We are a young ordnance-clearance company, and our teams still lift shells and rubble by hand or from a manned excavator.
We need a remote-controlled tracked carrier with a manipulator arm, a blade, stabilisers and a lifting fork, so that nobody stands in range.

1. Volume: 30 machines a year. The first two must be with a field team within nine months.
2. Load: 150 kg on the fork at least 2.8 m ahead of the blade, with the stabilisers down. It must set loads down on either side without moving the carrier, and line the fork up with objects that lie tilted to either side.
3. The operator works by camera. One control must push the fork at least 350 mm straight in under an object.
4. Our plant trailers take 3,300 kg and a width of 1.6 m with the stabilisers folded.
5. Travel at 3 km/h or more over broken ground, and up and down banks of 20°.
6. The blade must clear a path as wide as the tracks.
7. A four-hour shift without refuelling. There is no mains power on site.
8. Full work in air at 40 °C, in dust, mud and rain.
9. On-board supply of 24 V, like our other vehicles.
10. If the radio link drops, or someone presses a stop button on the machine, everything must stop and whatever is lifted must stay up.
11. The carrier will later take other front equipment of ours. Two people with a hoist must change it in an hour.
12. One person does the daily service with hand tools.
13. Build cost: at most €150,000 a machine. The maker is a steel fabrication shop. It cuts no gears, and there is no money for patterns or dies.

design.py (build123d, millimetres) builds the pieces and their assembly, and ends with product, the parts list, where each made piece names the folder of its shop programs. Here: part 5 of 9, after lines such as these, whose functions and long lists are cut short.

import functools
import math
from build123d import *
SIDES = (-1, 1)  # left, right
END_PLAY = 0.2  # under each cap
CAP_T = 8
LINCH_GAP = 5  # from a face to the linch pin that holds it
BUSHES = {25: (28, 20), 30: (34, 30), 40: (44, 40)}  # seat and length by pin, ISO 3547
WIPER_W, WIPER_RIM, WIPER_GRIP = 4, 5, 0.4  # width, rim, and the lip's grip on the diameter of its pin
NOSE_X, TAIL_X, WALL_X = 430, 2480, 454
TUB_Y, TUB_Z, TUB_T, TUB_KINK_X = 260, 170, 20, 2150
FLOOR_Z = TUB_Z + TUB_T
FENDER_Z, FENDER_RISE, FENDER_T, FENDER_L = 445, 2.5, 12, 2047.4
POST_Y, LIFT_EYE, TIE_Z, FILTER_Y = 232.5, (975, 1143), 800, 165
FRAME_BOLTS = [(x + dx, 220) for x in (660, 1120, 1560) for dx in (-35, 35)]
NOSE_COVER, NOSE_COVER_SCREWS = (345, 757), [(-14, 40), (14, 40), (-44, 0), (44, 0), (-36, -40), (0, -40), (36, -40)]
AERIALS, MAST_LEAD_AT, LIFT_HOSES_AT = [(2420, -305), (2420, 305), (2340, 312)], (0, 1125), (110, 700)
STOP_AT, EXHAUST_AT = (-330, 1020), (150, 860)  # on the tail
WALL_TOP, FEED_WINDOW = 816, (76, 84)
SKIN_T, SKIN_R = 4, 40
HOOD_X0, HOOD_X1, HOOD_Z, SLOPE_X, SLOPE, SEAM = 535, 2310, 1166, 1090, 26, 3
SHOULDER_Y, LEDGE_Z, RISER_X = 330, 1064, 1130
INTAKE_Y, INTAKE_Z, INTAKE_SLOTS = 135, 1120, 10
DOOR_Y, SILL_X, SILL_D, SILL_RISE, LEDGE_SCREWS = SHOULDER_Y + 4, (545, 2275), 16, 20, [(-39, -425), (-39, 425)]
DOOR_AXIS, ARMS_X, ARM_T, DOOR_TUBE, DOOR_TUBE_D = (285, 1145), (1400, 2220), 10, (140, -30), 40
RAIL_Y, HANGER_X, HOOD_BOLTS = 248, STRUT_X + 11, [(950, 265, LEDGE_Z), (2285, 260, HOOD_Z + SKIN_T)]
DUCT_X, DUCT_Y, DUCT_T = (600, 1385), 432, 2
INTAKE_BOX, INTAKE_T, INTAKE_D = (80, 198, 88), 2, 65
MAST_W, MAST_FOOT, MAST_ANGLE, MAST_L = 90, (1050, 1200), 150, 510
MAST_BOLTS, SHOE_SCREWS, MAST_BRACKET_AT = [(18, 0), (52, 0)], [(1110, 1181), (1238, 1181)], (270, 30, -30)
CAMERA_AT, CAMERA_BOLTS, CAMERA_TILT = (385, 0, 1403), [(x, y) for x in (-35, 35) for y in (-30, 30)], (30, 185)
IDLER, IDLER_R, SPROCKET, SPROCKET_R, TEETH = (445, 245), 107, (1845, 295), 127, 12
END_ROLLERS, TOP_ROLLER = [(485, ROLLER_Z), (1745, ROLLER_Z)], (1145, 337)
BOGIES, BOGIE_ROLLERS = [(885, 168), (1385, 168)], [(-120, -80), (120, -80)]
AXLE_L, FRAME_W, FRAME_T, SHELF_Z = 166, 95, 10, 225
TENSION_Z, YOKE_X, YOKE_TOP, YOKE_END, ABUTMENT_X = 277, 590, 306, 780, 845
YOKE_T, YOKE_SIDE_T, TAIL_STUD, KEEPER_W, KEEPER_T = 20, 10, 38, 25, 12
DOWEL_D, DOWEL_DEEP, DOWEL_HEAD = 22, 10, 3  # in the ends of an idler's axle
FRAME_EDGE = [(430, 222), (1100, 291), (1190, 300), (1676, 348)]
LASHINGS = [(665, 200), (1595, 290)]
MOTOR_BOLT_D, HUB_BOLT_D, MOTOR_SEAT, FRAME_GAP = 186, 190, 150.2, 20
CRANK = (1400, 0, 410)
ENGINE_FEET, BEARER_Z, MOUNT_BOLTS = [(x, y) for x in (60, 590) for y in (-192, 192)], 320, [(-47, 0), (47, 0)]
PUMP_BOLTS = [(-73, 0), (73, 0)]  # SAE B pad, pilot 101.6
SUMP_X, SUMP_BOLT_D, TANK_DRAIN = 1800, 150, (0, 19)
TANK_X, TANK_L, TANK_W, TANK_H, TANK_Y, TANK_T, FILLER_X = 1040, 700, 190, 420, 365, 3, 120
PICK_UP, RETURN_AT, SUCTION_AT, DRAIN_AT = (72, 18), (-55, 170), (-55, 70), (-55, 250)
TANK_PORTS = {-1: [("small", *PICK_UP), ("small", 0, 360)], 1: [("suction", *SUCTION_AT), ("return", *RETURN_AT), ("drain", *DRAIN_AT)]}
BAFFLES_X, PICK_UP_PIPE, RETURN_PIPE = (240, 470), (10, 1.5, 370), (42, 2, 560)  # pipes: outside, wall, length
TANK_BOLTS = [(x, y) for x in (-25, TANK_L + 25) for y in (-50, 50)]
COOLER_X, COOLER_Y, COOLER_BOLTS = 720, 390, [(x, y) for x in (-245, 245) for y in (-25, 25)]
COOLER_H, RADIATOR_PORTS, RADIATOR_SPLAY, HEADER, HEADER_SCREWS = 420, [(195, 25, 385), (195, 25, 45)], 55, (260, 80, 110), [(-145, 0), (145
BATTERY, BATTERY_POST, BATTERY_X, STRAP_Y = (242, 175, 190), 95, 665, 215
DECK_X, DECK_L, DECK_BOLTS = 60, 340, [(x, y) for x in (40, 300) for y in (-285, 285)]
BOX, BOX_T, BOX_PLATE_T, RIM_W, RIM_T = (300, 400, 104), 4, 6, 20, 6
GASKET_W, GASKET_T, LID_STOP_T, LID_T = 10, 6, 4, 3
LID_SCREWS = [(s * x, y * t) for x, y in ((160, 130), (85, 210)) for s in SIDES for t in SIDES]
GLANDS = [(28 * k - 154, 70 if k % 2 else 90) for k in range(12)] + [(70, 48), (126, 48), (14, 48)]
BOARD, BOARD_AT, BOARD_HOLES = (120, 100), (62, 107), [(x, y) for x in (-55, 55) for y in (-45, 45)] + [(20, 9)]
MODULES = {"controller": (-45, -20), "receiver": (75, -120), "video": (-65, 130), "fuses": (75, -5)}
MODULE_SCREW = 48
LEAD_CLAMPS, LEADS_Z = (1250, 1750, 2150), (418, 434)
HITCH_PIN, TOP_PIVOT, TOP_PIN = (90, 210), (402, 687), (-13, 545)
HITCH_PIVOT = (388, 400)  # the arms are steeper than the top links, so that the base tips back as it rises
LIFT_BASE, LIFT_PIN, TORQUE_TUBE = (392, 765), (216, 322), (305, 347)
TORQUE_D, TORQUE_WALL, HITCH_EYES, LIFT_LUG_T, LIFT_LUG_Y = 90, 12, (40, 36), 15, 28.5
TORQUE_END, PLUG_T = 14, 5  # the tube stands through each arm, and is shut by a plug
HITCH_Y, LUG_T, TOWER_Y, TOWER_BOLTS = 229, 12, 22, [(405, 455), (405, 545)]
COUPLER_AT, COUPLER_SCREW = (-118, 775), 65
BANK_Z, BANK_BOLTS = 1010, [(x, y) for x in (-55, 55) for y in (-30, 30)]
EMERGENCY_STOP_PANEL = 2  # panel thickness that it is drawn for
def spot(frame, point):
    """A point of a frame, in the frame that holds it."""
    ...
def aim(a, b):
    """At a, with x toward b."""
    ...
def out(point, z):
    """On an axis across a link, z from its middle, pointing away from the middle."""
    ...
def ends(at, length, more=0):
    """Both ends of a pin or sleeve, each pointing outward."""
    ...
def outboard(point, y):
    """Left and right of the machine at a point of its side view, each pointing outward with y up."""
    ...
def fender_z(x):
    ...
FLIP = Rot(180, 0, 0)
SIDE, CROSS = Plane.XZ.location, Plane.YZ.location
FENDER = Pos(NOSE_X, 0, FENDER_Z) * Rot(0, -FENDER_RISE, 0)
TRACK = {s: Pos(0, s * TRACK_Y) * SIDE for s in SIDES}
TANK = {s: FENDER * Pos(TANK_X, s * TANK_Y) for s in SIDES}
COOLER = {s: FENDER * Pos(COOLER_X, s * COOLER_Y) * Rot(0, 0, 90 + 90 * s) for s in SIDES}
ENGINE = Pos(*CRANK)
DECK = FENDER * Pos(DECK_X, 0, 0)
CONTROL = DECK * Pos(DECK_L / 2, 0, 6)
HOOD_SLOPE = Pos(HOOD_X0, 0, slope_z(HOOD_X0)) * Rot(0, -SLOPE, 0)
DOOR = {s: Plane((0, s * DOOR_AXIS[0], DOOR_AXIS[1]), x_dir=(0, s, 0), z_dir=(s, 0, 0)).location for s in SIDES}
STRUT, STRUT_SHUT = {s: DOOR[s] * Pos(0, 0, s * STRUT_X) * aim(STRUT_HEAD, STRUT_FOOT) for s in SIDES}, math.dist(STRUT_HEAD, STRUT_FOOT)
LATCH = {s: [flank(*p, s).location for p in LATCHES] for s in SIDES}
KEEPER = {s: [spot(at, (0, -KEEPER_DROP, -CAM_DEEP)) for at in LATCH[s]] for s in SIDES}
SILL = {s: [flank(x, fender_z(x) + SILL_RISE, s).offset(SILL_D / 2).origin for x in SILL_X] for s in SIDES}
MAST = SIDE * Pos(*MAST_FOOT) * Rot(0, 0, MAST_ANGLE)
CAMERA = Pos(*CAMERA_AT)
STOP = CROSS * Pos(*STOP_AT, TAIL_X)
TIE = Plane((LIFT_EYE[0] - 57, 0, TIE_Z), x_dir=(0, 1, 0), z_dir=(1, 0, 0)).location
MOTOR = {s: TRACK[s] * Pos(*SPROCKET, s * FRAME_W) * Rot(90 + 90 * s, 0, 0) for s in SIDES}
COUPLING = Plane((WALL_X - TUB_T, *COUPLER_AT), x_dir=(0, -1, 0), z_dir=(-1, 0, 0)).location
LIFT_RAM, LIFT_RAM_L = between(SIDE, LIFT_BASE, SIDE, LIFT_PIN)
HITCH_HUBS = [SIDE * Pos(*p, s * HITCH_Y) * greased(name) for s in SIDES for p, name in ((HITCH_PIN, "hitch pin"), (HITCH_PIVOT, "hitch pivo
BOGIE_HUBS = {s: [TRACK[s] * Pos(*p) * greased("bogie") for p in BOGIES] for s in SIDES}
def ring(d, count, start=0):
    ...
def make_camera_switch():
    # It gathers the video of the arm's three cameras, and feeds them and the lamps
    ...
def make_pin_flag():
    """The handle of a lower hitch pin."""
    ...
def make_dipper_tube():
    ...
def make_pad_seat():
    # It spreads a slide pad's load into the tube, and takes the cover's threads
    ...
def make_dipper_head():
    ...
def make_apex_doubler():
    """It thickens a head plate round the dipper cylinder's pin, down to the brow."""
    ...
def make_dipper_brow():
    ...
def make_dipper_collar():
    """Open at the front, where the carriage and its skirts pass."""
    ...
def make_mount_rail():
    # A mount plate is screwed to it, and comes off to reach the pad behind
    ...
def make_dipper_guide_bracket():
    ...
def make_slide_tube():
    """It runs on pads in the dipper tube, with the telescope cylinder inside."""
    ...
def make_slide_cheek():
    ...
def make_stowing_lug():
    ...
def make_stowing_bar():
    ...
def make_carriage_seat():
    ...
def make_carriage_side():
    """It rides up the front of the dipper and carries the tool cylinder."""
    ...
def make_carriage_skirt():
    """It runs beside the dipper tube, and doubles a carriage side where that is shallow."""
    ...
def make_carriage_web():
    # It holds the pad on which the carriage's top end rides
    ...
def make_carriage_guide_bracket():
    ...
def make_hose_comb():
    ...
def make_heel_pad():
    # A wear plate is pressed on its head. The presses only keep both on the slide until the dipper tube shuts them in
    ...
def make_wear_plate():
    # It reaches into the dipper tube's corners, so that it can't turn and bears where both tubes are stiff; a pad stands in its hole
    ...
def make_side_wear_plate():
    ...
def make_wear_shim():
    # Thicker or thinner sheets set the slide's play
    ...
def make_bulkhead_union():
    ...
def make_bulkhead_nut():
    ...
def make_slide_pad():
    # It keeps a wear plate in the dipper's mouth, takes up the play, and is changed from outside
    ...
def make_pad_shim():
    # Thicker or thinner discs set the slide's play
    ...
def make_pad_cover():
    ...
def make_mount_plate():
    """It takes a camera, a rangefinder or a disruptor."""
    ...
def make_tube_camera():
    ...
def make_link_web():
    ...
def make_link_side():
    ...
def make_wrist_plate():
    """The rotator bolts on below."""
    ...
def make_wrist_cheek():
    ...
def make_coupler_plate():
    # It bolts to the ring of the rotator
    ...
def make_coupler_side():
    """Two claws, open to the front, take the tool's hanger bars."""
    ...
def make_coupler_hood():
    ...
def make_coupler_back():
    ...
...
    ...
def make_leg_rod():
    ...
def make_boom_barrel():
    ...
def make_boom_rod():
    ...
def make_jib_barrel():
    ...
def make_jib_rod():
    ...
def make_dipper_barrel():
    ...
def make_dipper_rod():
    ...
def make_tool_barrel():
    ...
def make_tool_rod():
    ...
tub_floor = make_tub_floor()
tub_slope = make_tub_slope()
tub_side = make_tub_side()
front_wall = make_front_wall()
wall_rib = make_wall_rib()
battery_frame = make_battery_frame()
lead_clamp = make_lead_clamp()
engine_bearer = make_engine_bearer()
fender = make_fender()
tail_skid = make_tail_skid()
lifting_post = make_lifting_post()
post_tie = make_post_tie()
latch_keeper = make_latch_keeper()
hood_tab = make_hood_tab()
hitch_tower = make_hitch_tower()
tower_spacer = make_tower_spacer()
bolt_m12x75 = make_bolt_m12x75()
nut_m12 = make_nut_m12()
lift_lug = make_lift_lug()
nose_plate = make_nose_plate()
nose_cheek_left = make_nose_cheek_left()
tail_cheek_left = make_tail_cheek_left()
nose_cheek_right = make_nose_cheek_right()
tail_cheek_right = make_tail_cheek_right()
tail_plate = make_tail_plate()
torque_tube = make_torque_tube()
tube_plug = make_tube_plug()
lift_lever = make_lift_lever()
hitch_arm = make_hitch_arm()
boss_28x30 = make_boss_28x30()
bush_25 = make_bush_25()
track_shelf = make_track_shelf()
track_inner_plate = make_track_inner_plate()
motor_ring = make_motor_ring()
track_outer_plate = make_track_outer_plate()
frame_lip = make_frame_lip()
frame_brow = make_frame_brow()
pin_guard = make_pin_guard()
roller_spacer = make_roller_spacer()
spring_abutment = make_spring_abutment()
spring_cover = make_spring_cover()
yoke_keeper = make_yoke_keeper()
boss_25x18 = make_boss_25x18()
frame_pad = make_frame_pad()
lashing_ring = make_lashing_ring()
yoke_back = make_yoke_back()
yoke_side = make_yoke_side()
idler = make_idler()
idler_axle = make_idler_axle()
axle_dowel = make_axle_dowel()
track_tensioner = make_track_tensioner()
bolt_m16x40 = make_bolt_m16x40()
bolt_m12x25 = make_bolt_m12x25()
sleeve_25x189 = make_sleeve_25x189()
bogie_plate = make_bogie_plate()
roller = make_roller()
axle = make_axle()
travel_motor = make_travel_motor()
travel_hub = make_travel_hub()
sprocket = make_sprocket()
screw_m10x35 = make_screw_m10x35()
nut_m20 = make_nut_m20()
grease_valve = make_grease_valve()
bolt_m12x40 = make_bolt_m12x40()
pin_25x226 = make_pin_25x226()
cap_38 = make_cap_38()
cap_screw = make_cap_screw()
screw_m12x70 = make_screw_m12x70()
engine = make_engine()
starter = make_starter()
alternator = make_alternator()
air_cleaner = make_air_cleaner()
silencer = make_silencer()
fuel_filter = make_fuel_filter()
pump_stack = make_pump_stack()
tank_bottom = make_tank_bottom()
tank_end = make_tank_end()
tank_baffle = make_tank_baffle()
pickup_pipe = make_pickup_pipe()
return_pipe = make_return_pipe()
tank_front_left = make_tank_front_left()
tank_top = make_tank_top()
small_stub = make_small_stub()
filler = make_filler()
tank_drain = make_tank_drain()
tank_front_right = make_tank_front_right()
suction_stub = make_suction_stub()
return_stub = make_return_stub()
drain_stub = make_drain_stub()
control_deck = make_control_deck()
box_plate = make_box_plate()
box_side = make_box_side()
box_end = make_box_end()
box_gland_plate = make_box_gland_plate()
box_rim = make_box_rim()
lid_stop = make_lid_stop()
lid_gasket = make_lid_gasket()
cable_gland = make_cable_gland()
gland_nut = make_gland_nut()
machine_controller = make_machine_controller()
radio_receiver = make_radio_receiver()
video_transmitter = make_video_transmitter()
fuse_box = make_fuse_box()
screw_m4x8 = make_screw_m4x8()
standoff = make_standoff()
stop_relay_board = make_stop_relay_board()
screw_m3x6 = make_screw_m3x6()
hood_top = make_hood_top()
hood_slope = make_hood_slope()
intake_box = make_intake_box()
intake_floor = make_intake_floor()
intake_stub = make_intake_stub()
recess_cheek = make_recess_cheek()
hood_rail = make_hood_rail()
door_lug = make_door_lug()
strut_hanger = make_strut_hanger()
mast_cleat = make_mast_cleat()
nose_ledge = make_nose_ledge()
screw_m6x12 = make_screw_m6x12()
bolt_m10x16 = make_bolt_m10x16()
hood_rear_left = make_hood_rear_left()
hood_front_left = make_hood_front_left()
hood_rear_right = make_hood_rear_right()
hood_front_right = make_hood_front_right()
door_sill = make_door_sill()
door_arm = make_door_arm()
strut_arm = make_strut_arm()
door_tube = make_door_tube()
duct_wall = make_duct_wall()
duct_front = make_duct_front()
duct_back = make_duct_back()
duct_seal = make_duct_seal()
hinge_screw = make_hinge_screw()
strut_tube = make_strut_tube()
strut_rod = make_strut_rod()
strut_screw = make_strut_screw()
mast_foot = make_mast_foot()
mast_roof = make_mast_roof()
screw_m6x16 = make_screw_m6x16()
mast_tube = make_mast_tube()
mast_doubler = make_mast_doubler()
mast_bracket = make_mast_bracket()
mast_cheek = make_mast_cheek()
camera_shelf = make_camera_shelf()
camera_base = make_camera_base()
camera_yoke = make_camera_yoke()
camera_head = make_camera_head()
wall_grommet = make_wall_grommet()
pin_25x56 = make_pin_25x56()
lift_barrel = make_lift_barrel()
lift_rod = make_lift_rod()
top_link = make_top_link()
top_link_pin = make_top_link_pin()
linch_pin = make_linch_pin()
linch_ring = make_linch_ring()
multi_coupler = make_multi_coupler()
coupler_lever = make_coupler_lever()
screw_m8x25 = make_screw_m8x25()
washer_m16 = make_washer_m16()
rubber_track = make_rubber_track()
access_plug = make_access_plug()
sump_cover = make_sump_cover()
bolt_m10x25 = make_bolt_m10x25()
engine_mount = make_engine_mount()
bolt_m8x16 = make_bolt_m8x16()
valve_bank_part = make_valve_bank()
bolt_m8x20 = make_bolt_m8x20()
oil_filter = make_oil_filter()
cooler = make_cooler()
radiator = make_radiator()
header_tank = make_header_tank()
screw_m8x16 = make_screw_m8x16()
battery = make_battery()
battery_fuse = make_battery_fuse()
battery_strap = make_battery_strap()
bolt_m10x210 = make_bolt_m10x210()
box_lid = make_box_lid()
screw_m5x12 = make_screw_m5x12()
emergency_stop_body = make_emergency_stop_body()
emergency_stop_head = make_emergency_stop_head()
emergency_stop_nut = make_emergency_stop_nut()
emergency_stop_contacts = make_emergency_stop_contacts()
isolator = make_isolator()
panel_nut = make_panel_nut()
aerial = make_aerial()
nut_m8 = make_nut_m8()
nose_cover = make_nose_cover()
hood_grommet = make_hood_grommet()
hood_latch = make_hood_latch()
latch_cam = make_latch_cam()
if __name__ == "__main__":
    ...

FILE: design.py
    dipper_tube = make_dipper_tube()
    pad_seat = make_pad_seat()
    dipper_head = make_dipper_head()
    dipper_brow = make_dipper_brow()
    sleeve_40x143 = make_sleeve_40x143()
    apex_doubler = make_apex_doubler()
    boss_30x26 = make_boss_30x26()
    boss_25x56 = make_boss_25x56()
    dipper_collar = make_dipper_collar()
    mount_rail = make_mount_rail()
    dipper_guide_bracket = make_dipper_guide_bracket()
    slide_tube = make_slide_tube()
    slide_cheek = make_slide_cheek()
    sleeve_30x169 = make_sleeve_30x169()
    sleeve_25x169 = make_sleeve_25x169()
    boss_25x46 = make_boss_25x46()
    stowing_lug = make_stowing_lug()
    stowing_bar = make_stowing_bar()
    carriage_seat = make_carriage_seat()
    carriage_side = make_carriage_side()
    carriage_skirt = make_carriage_skirt()
    carriage_web = make_carriage_web()
    boss_30x45 = make_boss_30x45()
    carriage_guide_bracket = make_carriage_guide_bracket()
    hose_comb = make_hose_comb()
    heel_pad = make_heel_pad()
    wear_shim = make_wear_shim()
    wear_plate = make_wear_plate()
    side_wear_plate = make_side_wear_plate()
    bulkhead_union = make_bulkhead_union()
    bulkhead_nut = make_bulkhead_nut()
    telescope_barrel = make_telescope_barrel()
    telescope_rod = make_telescope_rod()
    pin_25x124 = make_pin_25x124()
    pin_25x144 = make_pin_25x144()
    slide_pad = make_slide_pad()
    pad_shim = make_pad_shim()
    pad_cover = make_pad_cover()
    mount_plate = make_mount_plate()
    tube_camera = make_tube_camera()
    link_web = make_link_web()
    link_side = make_link_side()
    boss_44x66 = make_boss_44x66()
    bush_40x50 = make_bush_40x50()
    wrist_plate = make_wrist_plate()
    wrist_cheek = make_wrist_cheek()
    coupler_plate = make_coupler_plate()
    coupler_side = make_coupler_side()
    coupler_hood = make_coupler_hood()
    coupler_back = make_coupler_back()
    fork_plate = make_fork_plate()
    tine = make_tine()
    tine_web = make_tine_web()
    hanger_plate = make_hanger_plate()
    hanger_bar = make_hanger_bar()
    bar_cone = make_bar_cone()
    rotator_housing = make_rotator_housing()
    rotator_motor = make_rotator_motor()
    rotary_union = make_rotary_union()
    rotator_worm = make_rotator_worm()
    rotator_ring = make_rotator_ring()
    screw_m12x40 = make_screw_m12x40()
    dowel_10x30 = make_dowel_10x30()
    tool_oil_port = make_tool_oil_port()
    chest_lid = make_chest_lid()
    lid_hinge = make_lid_hinge()
    hinge_leaf = make_hinge_leaf()
    screw_m6x20 = make_screw_m6x20()
    nut_m6 = make_nut_m6()
    lid_catch = make_lid_catch()
    catch_lever = make_catch_lever()
    catch_hook = make_catch_hook()
    leg_barrel = make_leg_barrel()
    leg_rod = make_leg_rod()
    pin_35x137 = make_pin_35x137()
    cap_54 = make_cap_54()
    pin_30x148 = make_pin_30x148()
    pin_35x107 = make_pin_35x107()
    wing_hatch = make_wing_hatch()
    tommy_bar = make_tommy_bar()
    bolt_m6x12 = make_bolt_m6x12()
    slew_housing = make_slew_housing()
    slew_motor = make_slew_motor()
    slew_worm = make_slew_worm()
    slew_ring = make_slew_ring()
    swivel_body = make_swivel_body()
    swivel_spindle = make_swivel_spindle()
    screw_m16x45 = make_screw_m16x45()
    arm_valve_bank = make_arm_valve_bank()
    camera_switch = make_camera_switch()
    screw_m8x20 = make_screw_m8x20()
    work_lamp = make_work_lamp()
    boom_barrel = make_boom_barrel()
    boom_rod = make_boom_rod()
    pin_35x72 = make_pin_35x72()
    pin_40x374 = make_pin_40x374()
    pin_35x88 = make_pin_35x88()
    jib_barrel = make_jib_barrel()
    jib_rod = make_jib_rod()
    pin_40x200 = make_pin_40x200()
    pin_40x158 = make_pin_40x158()
    pin_40x184 = make_pin_40x184()
    dipper_barrel = make_dipper_barrel()
    dipper_rod = make_dipper_rod()
    pin_30x157 = make_pin_30x157()
    pin_30x142 = make_pin_30x142()
    tool_barrel = make_tool_barrel()
    tool_rod = make_tool_rod()
    pin_30x127 = make_pin_30x127()
    rocker = make_rocker()
    rocker_guard = make_rocker_guard()
    pin_25x200 = make_pin_25x200()
    pin_30x200 = make_pin_30x200()
    pin_25x292 = make_pin_25x292()
    guide_end_link = make_guide_end_link()
    guide_inner_link = make_guide_inner_link()
    guide_outer_link = make_guide_outer_link()
    pin_25x180 = make_pin_25x180()
    pin_25x77 = make_pin_25x77()
    pin_flag = make_pin_flag()

    assembly = Compound(children=[
        Pos() * tub_floor,  # Tub floor-1
        Pos(TUB_KINK_X, 0, FLOOR_Z) * Rot(0, -46.7, 0) * tub_slope,  # Tub slope-1
        *[Pos(0, s * (TUB_Y - TUB_T / 2)) * tub_side for s in SIDES],  # Tub side
        Pos(WALL_X - TUB_T / 2, 0) * front_wall,  # Front wall-1
        Pos(WALL_X, 0, WALL_TOP) * wall_rib,  # Wall rib-1
        Pos(BATTERY_X, 0, FLOOR_Z) * battery_frame,  # Battery frame-1
        *[Pos(x, TUB_Y - TUB_T) * lead_clamp for x in LEAD_CLAMPS],  # Lead clamp
        *[Pos(CRANK[0] + x, y, BEARER_Z - 7.5) * Rot(0, 0, 180 * (y < 0)) * engine_bearer for x, y in ENGINE_FEET],  # Engine bearer
        *[FENDER * Pos(0, 0, -FENDER_T / 2) * Rot(90 - 90 * s, 0, 0) * fender for s in SIDES],  # Fender
        *[FENDER * Pos(FENDER_L - 110, s * 390, -FENDER_T - 10) * tail_skid for s in SIDES],  # Tail skid
        *[Pos(0, s * POST_Y) * lifting_post for s in SIDES],  # Lifting post
        TIE * Pos(0, 0, -4) * post_tie,  # Post tie-1
        *[Pos(x, y + s * 3, fender_z(x)) * latch_keeper for s in SIDES for x, y, _ in KEEPER[s]],  # Latch keeper
        *[Pos(x + 25, s * y, z - SKIN_T) * hood_tab for x, y, z in HOOD_BOLTS for s in SIDES],  # Hood tab
        *[Pos(0, s * (HITCH_Y + y)) * hitch_tower for y in (-TOWER_Y, TOWER_Y) for s in SIDES],  # Hitch tower
        *[SIDE * Pos(*p, -s * HITCH_Y) * tower_spacer for s in SIDES for p in TOWER_BOLTS],  # Tower spacer
        *[SIDE * out(p, -s * (HITCH_Y + TOWER_Y + LUG_T / 2)) * bolt_m12x75 for s in SIDES for p in TOWER_BOLTS],  # Bolt M12x75
        *[SIDE * out(p, -s * (HITCH_Y - TOWER_Y - LUG_T / 2)) * FLIP * nut_m12 for s in SIDES for p in TOWER_BOLTS],  # Nut M12
        *[SIDE * Pos(0, 0, s * LIFT_LUG_Y) * lift_lug for s in SIDES],  # Lift lug
        Pos() * nose_plate,  # Nose plate-1
        Pos() * nose_cheek_left,  # Nose cheek left-1
        Pos() * tail_cheek_left,  # Tail cheek left-1
        Pos() * nose_cheek_right,  # Nose cheek right-1
        Pos() * tail_cheek_right,  # Tail cheek right-1
        Pos() * tail_plate,  # Tail plate-1
        SIDE * Pos(*TORQUE_TUBE) * Rot(0, 90, 0) * torque_tube,  # Torque tube-1
        *[at * tube_plug for at in outboard(TORQUE_TUBE, HITCH_Y + TORQUE_END)],  # Tube plug
        *[SIDE * Pos(0, 0, s * LIFT_LUG_Y) * lift_lever for s in SIDES],  # Lift lever
        *[SIDE * Pos(0, 0, s * HITCH_Y) * hitch_arm for s in SIDES],  # Hitch arm
        *[at * boss_28x30 for at in HITCH_HUBS],  # Boss 28x30
        *[at * Pos(0, 0, BUSHES[25][1] / 2) * bush_25 for at in HITCH_HUBS],  # Bush 25
        TRACK[-1] * track_shelf,  # Track shelf-1
        TRACK[-1] * Pos(0, 0, -(FRAME_W + FRAME_T / 2)) * track_inner_plate,  # Track inner plate-1
        MOTOR[-1] * Pos(0, 0, -FRAME_T) * motor_ring,  # Motor ring-1
        TRACK[-1] * Pos(0, 0, (FRAME_W + FRAME_T / 2)) * track_outer_plate,  # Track outer plate-1
        TRACK[-1] * Pos(0, 0, (FRAME_W + FRAME_T + 7)) * frame_lip,  # Frame lip-1
        TRACK[-1] * aim(FRAME_EDGE[0], FRAME_EDGE[3]) * Pos(0, 0, (FRAME_W + FRAME_T + 7)) * frame_brow,  # Frame brow-1
        *[TRACK[-1] * Pos(*p, (FRAME_W + FRAME_T)) * pin_guard for p in BOGIES],  # Pin guard
        *[TRACK[-1] * out(p, s * AXLE_L / 2) * roller_spacer for p in [*END_ROLLERS, TOP_ROLLER] for s in SIDES],  # Roller spacer
        TRACK[-1] * Pos(ABUTMENT_X + 7.5, 0) * spring_abutment,  # Spring abutment-1
        TRACK[-1] * spring_cover,  # Spring cover-1
        *[TRACK[-1] * Pos(0, 0, s * (FRAME_W - KEEPER_W / 2)) * yoke_keeper for s in SIDES],  # Yoke keeper
        *[TRACK[-1] * out(p, s * FRAME_W) * boss_25x18 for p in BOGIES for s in SIDES],  # Boss 25x18
        *[TRACK[-1] * Pos(x + 35, z, -(FRAME_W + FRAME_T + FRAME_GAP / 2)) * frame_pad for x, z in FRAME_BOLTS[::2]],  # Frame pad
        *[TRACK[-1] * Pos(*p, (FRAME_W + FRAME_T)) * lashing_ring for p in LASHINGS],  # Lashing ring
        TRACK[-1] * Pos(YOKE_X - YOKE_T / 2, 0) * yoke_back,  # Yoke back-1
        *[TRACK[-1] * Pos(0, 0, s * (AXLE_L + YOKE_SIDE_T) / 2) * yoke_side for s in SIDES],  # Yoke side
        TRACK[-1] * Pos(*IDLER) * idler,  # Idler-1
        TRACK[-1] * Pos(*IDLER) * idler_axle,  # Idler axle-1
        TRACK[-1] * Pos(YOKE_X, TENSION_Z) * Rot(0, 90, 0) * track_tensioner,  # Track tensioner-1
        TRACK[-1] * Pos(YOKE_X - YOKE_T, TENSION_Z) * Rot(0, -90, 0) * bolt_m16x40,  # Bolt M16x40-1
        *[TRACK[-1] * out(IDLER, s * (AXLE_L / 2 + YOKE_SIDE_T)) * axle_dowel for s in SIDES],  # Axle dowel
        BOGIE_HUBS[-1][0] * sleeve_25x189,  # Sleeve 25x189-1
        *[TRACK[-1] * Pos(*BOGIES[0], s * (AXLE_L / 2 + 5)) * bogie_plate for s in SIDES],  # Bogie plate
        *[at * bush_25 for at in ends(BOGIE_HUBS[-1][0], 189, -WIPER_W)],  # Bush 25
        TRACK[-1] * Pos(*BOGIES[0]) * Pos(*BOGIE_ROLLERS[0]) * roller,  # Roller-1
        TRACK[-1] * Pos(*BOGIES[0]) * Pos(*BOGIE_ROLLERS[0]) * axle,  # Axle-1
        TRACK[-1] * Pos(*BOGIES[0]) * Pos(*BOGIE_ROLLERS[1]) * roller,  # Roller-2
        TRACK[-1] * Pos(*BOGIES[0]) * Pos(*BOGIE_ROLLERS[1]) * axle,  # Axle-2
        *[TRACK[-1] * Pos(*BOGIES[0]) * out(p, s * (AXLE_L / 2 + 10)) * bolt_m12x25 for p in BOGIE_ROLLERS for s in SIDES],  # Bolt M12x25
        BOGIE_HUBS[-1][1] * sleeve_25x189,  # Sleeve 25x189-2
        *[TRACK[-1] * Pos(*BOGIES[1], s * (AXLE_L / 2 + 5)) * bogie_plate for s in SIDES],  # Bogie plate
        *[at * bush_25 for at in ends(BOGIE_HUBS[-1][1], 189, -WIPER_W)],  # Bush 25
        TRACK[-1] * Pos(*BOGIES[1]) * Pos(*BOGIE_ROLLERS[0]) * roller,  # Roller-3
        TRACK[-1] * Pos(*BOGIES[1]) * Pos(*BOGIE_ROLLERS[0]) * axle,  # Axle-3
        TRACK[-1] * Pos(*BOGIES[1]) * Pos(*BOGIE_ROLLERS[1]) * roller,  # Roller-4
        TRACK[-1] * Pos(*BOGIES[1]) * Pos(*BOGIE_ROLLERS[1]) * axle,  # Axle-4
        *[TRACK[-1] * Pos(*BOGIES[1]) * out(p, s * (AXLE_L / 2 + 10)) * bolt_m12x25 for p in BOGIE_ROLLERS for s in SIDES],  # Bolt M12x25
        MOTOR[-1] * travel_motor,  # Travel motor-1
        MOTOR[-1] * travel_hub,  # Travel hub-1
        MOTOR[-1] * Pos(0, 0, FRAME_W - 2.5) * sprocket,  # Sprocket-1
        *[MOTOR[-1] * Pos(*p, FRAME_W + 7.5) * screw_m10x35 for p in ring(HUB_BOLT_D, 6)],  # Screw M10x35
        TRACK[-1] * Pos(ABUTMENT_X + 15, TENSION_Z) * Rot(0, 90, 0) * nut_m20,  # Nut M20-1
        TRACK[-1] * Pos(ABUTMENT_X + TAIL_STUD, TENSION_Z) * Rot(0, 90, 180) * grease_valve,  # Grease valve-1
        TRACK[-1] * Pos(*END_ROLLERS[0]) * roller,  # Roller-5
        TRACK[-1] * Pos(*END_ROLLERS[0]) * axle,  # Axle-5
        TRACK[-1] * Pos(*END_ROLLERS[1]) * roller,  # Roller-6
        TRACK[-1] * Pos(*END_ROLLERS[1]) * axle,  # Axle-6
        TRACK[-1] * Pos(*TOP_ROLLER) * roller,  # Roller-7
        TRACK[-1] * Pos(*TOP_ROLLER) * axle,  # Axle-7
        *[TRACK[-1] * out(p, s * (FRAME_W + FRAME_T)) * bolt_m12x40 for p in [*END_ROLLERS, TOP_ROLLER] for s in SIDES],  # Bolt M12x40
        TRACK[-1] * Pos(*BOGIES[0]) * pin_25x226,  # Pin 25x226-1
        *[at * cap_38 for at in ends(TRACK[-1] * Pos(*BOGIES[0]), 226, END_PLAY)],  # Cap 38
        *[at * cap_screw for at in ends(TRACK[-1] * Pos(*BOGIES[0]), 226, END_PLAY + CAP_T)],  # Cap screw
        TRACK[-1] * Pos(*BOGIES[1]) * pin_25x226,  # Pin 25x226-2
        *[at * cap_38 for at in ends(TRACK[-1] * Pos(*BOGIES[1]), 226, END_PLAY)],  # Cap 38
        *[at * cap_screw for at in ends(TRACK[-1] * Pos(*BOGIES[1]), 226, END_PLAY + CAP_T)],  # Cap screw
        *[MOTOR[-1] * Pos(*p, -FRAME_T - FRAME_GAP - TUB_T) * FLIP * screw_m12x70 for p in ring(MOTOR_BOLT_D, 6, 30)],  # Screw M12x70
        TRACK[1] * track_shelf,  # Track shelf-2
        TRACK[1] * Pos(0, 0, (FRAME_W + FRAME_T / 2)) * track_inner_plate,  # Track inner plate-2
        MOTOR[1] * Pos(0, 0, -FRAME_T) * motor_ring,  # Motor ring-2
        TRACK[1] * Pos(0, 0, -(FRAME_W + FRAME_T / 2)) * track_outer_plate,  # Track outer plate-2
        TRACK[1] * Pos(0, 0, -(FRAME_W + FRAME_T + 7)) * frame_lip,  # Frame lip-2
        TRACK[1] * aim(FRAME_EDGE[0], FRAME_EDGE[3]) * Pos(0, 0, -(FRAME_W + FRAME_T + 7)) * frame_brow,  # Frame brow-2
        *[TRACK[1] * Pos(*p, -(FRAME_W + FRAME_T)) * Rot(0, 180, 0) * pin_guard for p in BOGIES],  # Pin guard
        *[TRACK[1] * out(p, s * AXLE_L / 2) * roller_spacer for p in [*END_ROLLERS, TOP_ROLLER] for s in SIDES],  # Roller spacer
        TRACK[1] * Pos(ABUTMENT_X + 7.5, 0) * spring_abutment,  # Spring abutment-2
        TRACK[1] * spring_cover,  # Spring cover-2
        *[TRACK[1] * Pos(0, 0, s * (FRAME_W - KEEPER_W / 2)) * yoke_keeper for s in SIDES],  # Yoke keeper
        *[TRACK[1] * out(p, s * FRAME_W) * boss_25x18 for p in BOGIES for s in SIDES],  # Boss 25x18
        *[TRACK[1] * Pos(x + 35, z, (FRAME_W + FRAME_T + FRAME_GAP / 2)) * frame_pad for x, z in FRAME_BOLTS[::2]],  # Frame pad
        *[TRACK[1] * Pos(*p, -(FRAME_W + FRAME_T)) * Rot(0, 180, 0) * lashing_ring for p in LASHINGS],  # Lashing ring
        TRACK[1] * Pos(YOKE_X - YOKE_T / 2, 0) * yoke_back,  # Yoke back-2
        *[TRACK[1] * Pos(0, 0, s * (AXLE_L + YOKE_SIDE_T) / 2) * yoke_side for s in SIDES],  # Yoke side
        TRACK[1] * Pos(*IDLER) * idler,  # Idler-2
        TRACK[1] * Pos(*IDLER) * idler_axle,  # Idler axle-2
        TRACK[1] * Pos(YOKE_X, TENSION_Z) * Rot(0, 90, 0) * track_tensioner,  # Track tensioner-2
        TRACK[1] * Pos(YOKE_X - YOKE_T, TENSION_Z) * Rot(0, -90, 0) * bolt_m16x40,  # Bolt M16x40-2
        *[TRACK[1] * out(IDLER, s * (AXLE_L / 2 + YOKE_SIDE_T)) * axle_dowel for s in SIDES],  # Axle dowel
        BOGIE_HUBS[1][0] * sleeve_25x189,  # Sleeve 25x189-3
        *[TRACK[1] * Pos(*BOGIES[0], s * (AXLE_L / 2 + 5)) * bogie_plate for s in SIDES],  # Bogie plate
        *[at * bush_25 for at in ends(BOGIE_HUBS[1][0], 189, -WIPER_W)],  # Bush 25
        TRACK[1] * Pos(*BOGIES[0]) * Pos(*BOGIE_ROLLERS[0]) * roller,  # Roller-8
        TRACK[1] * Pos(*BOGIES[0]) * Pos(*BOGIE_ROLLERS[0]) * axle,  # Axle-8
        TRACK[1] * Pos(*BOGIES[0]) * Pos(*BOGIE_ROLLERS[1]) * roller,  # Roller-9
        TRACK[1] * Pos(*BOGIES[0]) * Pos(*BOGIE_ROLLERS[1]) * axle,  # Axle-9
        *[TRACK[1] * Pos(*BOGIES[0]) * out(p, s * (AXLE_L / 2 + 10)) * bolt_m12x25 for p in BOGIE_ROLLERS for s in SIDES],  # Bolt M12x25
        BOGIE_HUBS[1][1] * sleeve_25x189,  # Sleeve 25x189-4
        *[TRACK[1] * Pos(*BOGIES[1], s * (AXLE_L / 2 + 5)) * bogie_plate for s in SIDES],  # Bogie plate
        *[at * bush_25 for at in ends(BOGIE_HUBS[1][1], 189, -WIPER_W)],  # Bush 25
        TRACK[1] * Pos(*BOGIES[1]) * Pos(*BOGIE_ROLLERS[0]) * roller,  # Roller-10
        TRACK[1] * Pos(*BOGIES[1]) * Pos(*BOGIE_ROLLERS[0]) * axle,  # Axle-10
        TRACK[1] * Pos(*BOGIES[1]) * Pos(*BOGIE_ROLLERS[1]) * roller,  # Roller-11
        TRACK[1] * Pos(*BOGIES[1]) * Pos(*BOGIE_ROLLERS[1]) * axle,  # Axle-11
        *[TRACK[1] * Pos(*BOGIES[1]) * out(p, s * (AXLE_L / 2 + 10)) * bolt_m12x25 for p in BOGIE_ROLLERS for s in SIDES],  # Bolt M12x25
        MOTOR[1] * travel_motor,  # Travel motor-2
        MOTOR[1] * travel_hub,  # Travel hub-2
        MOTOR[1] * Pos(0, 0, FRAME_W - 2.5) * sprocket,  # Sprocket-2
        *[MOTOR[1] * Pos(*p, FRAME_W + 7.5) * screw_m10x35 for p in ring(HUB_BOLT_D, 6)],  # Screw M10x35
        TRACK[1] * Pos(ABUTMENT_X + 15, TENSION_Z) * Rot(0, 90, 0) * nut_m20,  # Nut M20-2
        TRACK[1] * Pos(ABUTMENT_X + TAIL_STUD, TENSION_Z) * Rot(0, 90, 0) * grease_valve,  # Grease valve-2
        TRACK[1] * Pos(*END_ROLLERS[0]) * roller,  # Roller-12
        TRACK[1] * Pos(*END_ROLLERS[0]) * axle,  # Axle-12
        TRACK[1] * Pos(*END_ROLLERS[1]) * roller,  # Roller-13
        TRACK[1] * Pos(*END_ROLLERS[1]) * axle,  # Axle-13
        TRACK[1] * Pos(*TOP_ROLLER) * roller,  # Roller-14
        TRACK[1] * Pos(*TOP_ROLLER) * axle,  # Axle-14
        *[TRACK[1] * out(p, s * (FRAME_W + FRAME_T)) * bolt_m12x40 for p in [*END_ROLLERS, TOP_ROLLER] for s in SIDES],  # Bolt M12x40
        TRACK[1] * Pos(*BOGIES[0]) * pin_25x226,  # Pin 25x226-3
        *[at * cap_38 for at in ends(TRACK[1] * Pos(*BOGIES[0]), 226, END_PLAY)],  # Cap 38
        *[at * cap_screw for at in ends(TRACK[1] * Pos(*BOGIES[0]), 226, END_PLAY + CAP_T)],  # Cap screw
        TRACK[1] * Pos(*BOGIES[1]) * pin_25x226,  # Pin 25x226-4
        *[at * cap_38 for at in ends(TRACK[1] * Pos(*BOGIES[1]), 226, END_PLAY)],  # Cap 38
        *[at * cap_screw for at in ends(TRACK[1] * Pos(*BOGIES[1]), 226, END_PLAY + CAP_T)],  # Cap screw
        *[MOTOR[1] * Pos(*p, -FRAME_T - FRAME_GAP - TUB_T) * FLIP * screw_m12x70 for p in ring(MOTOR_BOLT_D, 6, 30)],  # Screw M12x70
        ENGINE * engine,  # Engine-1
        ENGINE * starter,  # Starter-1
        ENGINE * alternator,  # Alternator-1
        ENGINE * air_cleaner,  # Air cleaner-1
        ENGINE * silencer,  # Silencer-1
        ENGINE * fuel_filter,  # Fuel filter-1
        ENGINE * pump_stack,  # Pump stack-1
        *[ENGINE * CROSS * Pos(*p, -16) * FLIP * bolt_m12x40 for p in PUMP_BOLTS],  # Bolt M12x40
        *[at * bolt_m12x40 for s in SIDES for at in ends(TRACK[s] * Pos(*IDLER), AXLE_L, YOKE_SIDE_T + DOWEL_HEAD)],  # Bolt M12x40
        TANK[-1] * tank_bottom,  # Tank bottom-1
        *[TANK[-1] * Pos(x, 0) * tank_baffle for x in BAFFLES_X],  # Tank baffle
        TANK[-1] * Pos(6 + TANK_T / 2, *PICK_UP) * pickup_pipe,  # Pickup pipe-1

        TANK[-1] * Pos(TANK_L - 6, 0) * tank_end,  # Tank end-1
        TANK[-1] * Pos(6, 0) * tank_front_left,  # Tank front left-1
        TANK[-1] * tank_top,  # Tank top-1
        *[TANK[-1] * CROSS * Pos(*at, 6 - TANK_T / 2) * FLIP * small_stub for kind, *at in TANK_PORTS[-1] if kind == "small"],  # Small stub
        TANK[-1] * Pos(FILLER_X, 0, TANK_H) * filler,  # Filler-1
        TANK[-1] * CROSS * Pos(*TANK_DRAIN, 6 - TANK_T / 2) * FLIP * tank_drain,  # Tank drain-1
        TANK[1] * tank_bottom,  # Tank bottom-2
        *[TANK[1] * Pos(x, 0) * tank_baffle for x in BAFFLES_X],  # Tank baffle
        TANK[1] * Pos(6 + TANK_T / 2, *RETURN_AT) * return_pipe,  # Return pipe-1
        TANK[1] * Pos(TANK_L - 6, 0) * tank_end,  # Tank end-2
        TANK[1] * Pos(6, 0) * tank_front_right,  # Tank front right-1
        TANK[1] * tank_top,  # Tank top-2
        TANK[1] * Pos(FILLER_X, 0, TANK_H) * filler,  # Filler-2
        TANK[1] * CROSS * Pos(*TANK_DRAIN, 6 - TANK_T / 2) * FLIP * tank_drain,  # Tank drain-2
        TANK[1] * CROSS * Pos(*SUCTION_AT, 6 - TANK_T / 2) * FLIP * suction_stub,  # Suction stub-1
        TANK[1] * CROSS * Pos(*RETURN_AT, 6 - TANK_T / 2) * FLIP * return_stub,  # Return stub-1
        TANK[1] * CROSS * Pos(*DRAIN_AT, 6 - TANK_T / 2) * FLIP * drain_stub,  # Drain stub-1
        DECK * control_deck,  # Control deck-1
        CONTROL * box_plate,  # Box plate-1
        *[CONTROL * Pos(0, s * (BOX[1] - BOX_T) / 2) * box_side for s in SIDES],  # Box side
        CONTROL * Pos((BOX_T - BOX[0]) / 2, 0) * box_end,  # Box end-1
        CONTROL * Pos((BOX[0] - BOX_T) / 2, 0) * box_gland_plate,  # Box gland plate-1
        CONTROL * Pos(0, 0, BOX[2]) * box_rim,  # Box rim-1
        CONTROL * Pos(0, 0, BOX[2] + RIM_T) * lid_stop,  # Lid stop-1
        CONTROL * Pos(0, 0, BOX[2] + RIM_T) * lid_gasket,  # Lid gasket-1
        *[CONTROL * CROSS * Pos(*p, BOX[0] / 2) * cable_gland for p in GLANDS],  # Cable gland
        *[CONTROL * CROSS * Pos(*p, BOX[0] / 2 - BOX_T) * gland_nut for p in GLANDS],  # Gland nut
        CONTROL * Pos(*MODULES["controller"], BOX_PLATE_T) * machine_controller,  # Machine controller-1
        CONTROL * Pos(*MODULES["receiver"], BOX_PLATE_T) * radio_receiver,  # Radio receiver-1
        CONTROL * Pos(*MODULES["video"], BOX_PLATE_T) * video_transmitter,  # Video transmitter-1
        CONTROL * Pos(*MODULES["fuses"], BOX_PLATE_T) * fuse_box,  # Fuse box-1
        *[CONTROL * Pos(x + s * MODULE_SCREW, y, BOX_PLATE_T + 4) * screw_m4x8 for x, y in MODULES.values() for s in SIDES],  # Screw M4x8
        *[CONTROL * Pos(*BOARD_AT) * Pos(*p, BOX_PLATE_T) * standoff for p in BOARD_HOLES],  # Standoff
        CONTROL * Pos(*BOARD_AT, BOX_PLATE_T + 10) * stop_relay_board,  # Stop relay board-1
        *[CONTROL * Pos(*BOARD_AT) * Pos(*p, BOX_PLATE_T + 11.6) * screw_m3x6 for p in BOARD_HOLES],  # Screw M3x6
        Pos() * hood_top,  # Hood top-1
        Pos() * hood_slope,  # Hood slope-1
        Pos() * intake_box,  # Intake box-1
        Pos(RISER_X + SKIN_T / 2, INTAKE_Y, HOOD_Z - INTAKE_BOX[2]) * intake_floor,  # Intake floor-1
        Pos(RISER_X + SKIN_T / 2 + INTAKE_BOX[0], INTAKE_Y, INTAKE_Z) * intake_stub,  # Intake stub-1
        *[Pos(0, s * (SHOULDER_Y - SKIN_T / 2)) * recess_cheek for s in SIDES],  # Recess cheek
        *[Pos(0, s * (RAIL_Y - 4)) * hood_rail for s in SIDES],  # Hood rail
        *[DOOR[s] * Pos(0, 0, s * (x - ARM_T - 1)) * door_lug for s in SIDES for x in ARMS_X],  # Door lug
        *[DOOR[s] * Pos(0, 0, s * HANGER_X) * strut_hanger for s in SIDES],  # Strut hanger
        *[Pos(0, s * (MAST_W / 2 - 6)) * mast_cleat for s in SIDES],  # Mast cleat
        HOOD_SLOPE * nose_ledge,  # Nose ledge-1
        *[HOOD_SLOPE * Pos(*p, SKIN_T) * screw_m6x12 for p in LEDGE_SCREWS],  # Screw M6x12
        *[Pos(x, s * y, z) * bolt_m10x16 for x, y, z in HOOD_BOLTS for s in SIDES],  # Bolt M10x16
        Pos() * hood_rear_left,  # Hood rear left-1
        Pos() * hood_front_left,  # Hood front left-1
        Pos() * hood_rear_right,  # Hood rear right-1
        Pos() * hood_front_right,  # Hood front right-1
        *[Plane(a, x_dir=b - a, z_dir=(b - a).cross(Vector(0, 1, 0))).location * door_sill for a, b in SILL.values()],  # Door sill
        *[DOOR[s] * Pos(0, 0, s * ARMS_X[0]) * door_arm for s in SIDES],  # Door arm
        *[DOOR[s] * Pos(0, 0, s * ARMS_X[1]) * strut_arm for s in SIDES],  # Strut arm
        *[Pos(spot(DOOR[s], DOOR_TUBE)) * door_tube for s in SIDES],  # Door tube
        *[Pos(0, s * (DUCT_Y + DUCT_T / 2)) * duct_wall for s in SIDES],  # Duct wall
        *[Pos(DUCT_X[0] * (1 - s), 0) * Rot(0, 0, 90 - 90 * s) * duct_front for s in SIDES],  # Duct front
        *[Pos(DUCT_X[1] * (1 - s), 0) * Rot(0, 0, 90 - 90 * s) * duct_back for s in SIDES],  # Duct back
        *[COOLER[s] * duct_seal for s in SIDES],  # Duct seal
        *[CROSS * Pos(s * DOOR_AXIS[0], DOOR_AXIS[1], x - ARM_T / 2 - 1) * hinge_screw for s in SIDES for x in ARMS_X],  # Hinge screw
        *[STRUT[s] * strut_tube for s in SIDES],  # Strut tube
        *[STRUT[s] * Pos(STRUT_SHUT, 0) * strut_rod for s in SIDES],  # Strut rod
        *[STRUT[s] * out((0, 0), -s * 6) * FLIP * strut_screw for s in SIDES],  # Strut screw
        *[STRUT[s] * out((STRUT_SHUT, 0), s * 6) * FLIP * strut_screw for s in SIDES],  # Strut screw
        *[Pos(0, s * (MAST_W / 2 + 4)) * mast_foot for s in SIDES],  # Mast foot
        Pos() * mast_roof,  # Mast roof-1
        *[SIDE * out(p, -s * (MAST_W / 2 + 8)) * screw_m6x16 for s in SIDES for p in SHOE_SCREWS],  # Screw M6x16
        MAST * mast_tube,  # Mast tube-1
        MAST * Pos(*MAST_BRACKET_AT) * mast_bracket,  # Mast bracket-1
        *[MAST * Pos(0, 0, s * (MAST_W / 2 - 10)) * mast_doubler for s in SIDES],  # Mast doubler
        *[Pos(0, s * (MAST_W / 2 + 2)) * mast_cheek for s in SIDES],  # Mast cheek
        CAMERA * camera_shelf,  # Camera shelf-1
        CAMERA * camera_base,  # Camera base-1
        CAMERA * camera_yoke,  # Camera yoke-1
        CAMERA * camera_head,  # Camera head-1
        *[CAMERA * Pos(*p, -8) * FLIP * screw_m6x16 for p in CAMERA_BOLTS],  # Screw M6x16
        CROSS * Pos(*LIFT_HOSES_AT, WALL_X - TUB_T / 2) * wall_grommet,  # Wall grommet-1
        SIDE * Pos(*HITCH_PIVOT, HITCH_Y) * pin_25x56,  # Pin 25x56-1
        *[at * cap_38 for at in ends(SIDE * Pos(*HITCH_PIVOT, HITCH_Y), 56, END_PLAY)],  # Cap 38
        *[at * cap_screw for at in ends(SIDE * Pos(*HITCH_PIVOT, HITCH_Y), 56, END_PLAY + CAP_T)],  # Cap screw
        SIDE * Pos(*HITCH_PIVOT, -HITCH_Y) * pin_25x56,  # Pin 25x56-2
        *[at * cap_38 for at in ends(SIDE * Pos(*HITCH_PIVOT, -HITCH_Y), 56, END_PLAY)],  # Cap 38
        *[at * cap_screw for at in ends(SIDE * Pos(*HITCH_PIVOT, -HITCH_Y), 56, END_PLAY + CAP_T)],  # Cap screw
        LIFT_RAM * FLIP * lift_barrel,  # Lift barrel-1
        LIFT_RAM * FLIP * Pos(LIFT_RAM_L, 0) * lift_rod,  # Lift rod-1
        SIDE * Pos(*LIFT_BASE) * pin_35x72,  # Pin 35x72-1
        *[at * cap_54 for at in ends(SIDE * Pos(*LIFT_BASE), 72, END_PLAY)],  # Cap 54
        *[at * cap_screw for at in ends(SIDE * Pos(*LIFT_BASE), 72, END_PLAY + CAP_T)],  # Cap screw
        SIDE * Pos(*LIFT_PIN) * pin_35x72,  # Pin 35x72-2
        *[at * cap_54 for at in ends(SIDE * Pos(*LIFT_PIN), 72, END_PLAY)],  # Cap 54
        *[at * cap_screw for at in ends(SIDE * Pos(*LIFT_PIN), 72, END_PLAY + CAP_T)],  # Cap screw
        SIDE * Pos(0, 0, HITCH_Y) * aim(TOP_PIVOT, TOP_PIN) * FLIP * top_link,  # Top link-1
        SIDE * Pos(0, 0, -HITCH_Y) * aim(TOP_PIVOT, TOP_PIN) * FLIP * top_link,  # Top link-2
        *[at * top_link_pin for at in outboard(TOP_PIVOT, HITCH_Y)],  # Top link pin
        *[at * linch_pin for at in outboard(TOP_PIVOT, HITCH_Y + TOWER_Y + LUG_T / 2 + LINCH_GAP)],  # Linch pin
        *[at * linch_ring for at in outboard(TOP_PIVOT, HITCH_Y + TOWER_Y + LUG_T / 2 + LINCH_GAP)],  # Linch ring
        COUPLING * multi_coupler,  # Multi coupler-1
        COUPLING * coupler_lever,  # Coupler lever-1
        *[COUPLING * Pos(s * COUPLER_SCREW, 0, 10) * screw_m8x25 for s in SIDES],  # Screw M8x25
        *[SIDE * Pos(*p, (TUB_Y - TUB_T)) * Rot(180, 0, 0) * washer_m16 for p in FRAME_BOLTS],  # Washer M16
        *[SIDE * Pos(*p, (TUB_Y - TUB_T - 3)) * Rot(180, 0, 0) * bolt_m16x40 for p in FRAME_BOLTS],  # Bolt M16x40
        TRACK[-1] * rubber_track,  # Rubber track-1
        *[SIDE * Pos(*p, -(TUB_Y - TUB_T)) * washer_m16 for p in FRAME_BOLTS],  # Washer M16
        *[SIDE * Pos(*p, -(TUB_Y - TUB_T - 3)) * bolt_m16x40 for p in FRAME_BOLTS],  # Bolt M16x40
        TRACK[1] * rubber_track,  # Rubber track-2
        *[SIDE * out(TOP_ROLLER, -s * (TUB_Y - TUB_T / 2)) * FLIP * access_plug for s in SIDES],  # Access plug
        Pos(SUMP_X, 0, TUB_Z) * sump_cover,  # Sump cover-1
        *[Pos(SUMP_X, 0, TUB_Z - 8) * Pos(*p) * FLIP * bolt_m10x25 for p in ring(SUMP_BOLT_D, 4, 45)],  # Bolt M10x25
        *[Pos(CRANK[0] + x, y, BEARER_Z) * engine_mount for x, y in ENGINE_FEET],  # Engine mount
        *[Pos(CRANK[0] + x, y, BEARER_Z + 4) * Pos(*p) * bolt_m8x16 for x, y in ENGINE_FEET for p in MOUNT_BOLTS],  # Bolt M8x16
        *[Pos(CRANK[0] + x, y, BEARER_Z + 55) * bolt_m10x25 for x, y in ENGINE_FEET],  # Bolt M10x25
        TIE * valve_bank_part,  # Valve bank-1
        *[TIE * Pos(*p, -8) * FLIP * bolt_m8x20 for p in BANK_BOLTS],  # Bolt M8x20
        *[TIE * Pos(s * FILTER_Y, 0) * oil_filter for s in SIDES],  # Oil filter
        *[TIE * Pos(s * FILTER_Y + x, 40, -8) * FLIP * bolt_m8x20 for s in SIDES for x in (-22, 22)],  # Bolt M8x20
        *[TANK[-1] * Pos(*p, TANK_T) * bolt_m10x16 for p in TANK_BOLTS],  # Bolt M10x16
        COOLER[-1] * radiator,  # Radiator-1
        *[COOLER[-1] * Pos(*p, 6) * screw_m8x16 for p in COOLER_BOLTS],  # Screw M8x16
        *[TANK[1] * Pos(*p, TANK_T) * bolt_m10x16 for p in TANK_BOLTS],  # Bolt M10x16
        COOLER[1] * cooler,  # Cooler-1
        *[COOLER[1] * Pos(*p, 6) * screw_m8x16 for p in COOLER_BOLTS],  # Screw M8x16
        *[Pos(BATTERY_X, s * BATTERY[1] / 2, FLOOR_Z) * battery for s in SIDES],  # Battery
        Pos(BATTERY_X + BATTERY_POST, BATTERY[1] / 2, FLOOR_Z + BATTERY[2]) * battery_fuse,  # Battery fuse-1
        Pos(BATTERY_X, 0, FLOOR_Z + BATTERY[2]) * battery_strap,  # Battery strap-1
        *[Pos(BATTERY_X, s * STRAP_Y, FLOOR_Z + BATTERY[2] + 8) * bolt_m10x210 for s in SIDES],  # Bolt M10x210
        *[DECK * Pos(*p, 6) * screw_m8x16 for p in DECK_BOLTS],  # Screw M8x16
        COOLER[-1] * Pos(0, 0, COOLER_H) * header_tank,  # Header tank-1
        *[COOLER[-1] * Pos(*p, COOLER_H + 6) * screw_m8x16 for p in HEADER_SCREWS],  # Screw M8x16
        CONTROL * Pos(0, 0, BOX[2] + RIM_T + LID_STOP_T) * box_lid,  # Box lid-1
        *[CONTROL * Pos(*p, BOX[2] + RIM_T + LID_STOP_T + LID_T) * screw_m5x12 for p in LID_SCREWS],  # Screw M5x12
        STOP * emergency_stop_body,  # Emergency stop body-1
        STOP * emergency_stop_head,  # Emergency stop head-1
        STOP * Pos(0, 0, EMERGENCY_STOP_PANEL - SKIN_T) * emergency_stop_nut,  # Emergency stop nut-1
        STOP * emergency_stop_contacts,  # Emergency stop contacts-1
        CROSS * Pos(-STOP_AT[0], STOP_AT[1], TAIL_X) * isolator,  # Isolator-1
        CROSS * Pos(-STOP_AT[0], STOP_AT[1], TAIL_X + 6) * panel_nut,  # Panel nut-1
        *[Pos(*p, HOOD_Z + SKIN_T) * aerial for p in AERIALS],  # Aerial
        *[Pos(*p, HOOD_Z) * FLIP * nut_m8 for p in AERIALS],  # Nut M8
        *[CROSS * Pos(s * NOSE_COVER[0], NOSE_COVER[1], NOSE_X - 2) * nose_cover for s in SIDES],  # Nose cover
        *[CROSS * Pos(s * NOSE_COVER[0] + y, NOSE_COVER[1] + z, NOSE_X - 4) * FLIP * screw_m4x8 for s in SIDES for y, z in NOSE_COVER_SCREWS],  # Screw M4x8
        CROSS * Pos(*MAST_LEAD_AT, RISER_X) * FLIP * hood_grommet,  # Hood grommet-1
        *[at * hood_latch for s in SIDES for at in LATCH[s]],  # Hood latch
        *[at * latch_cam for s in SIDES for at in LATCH[s]],  # Latch cam
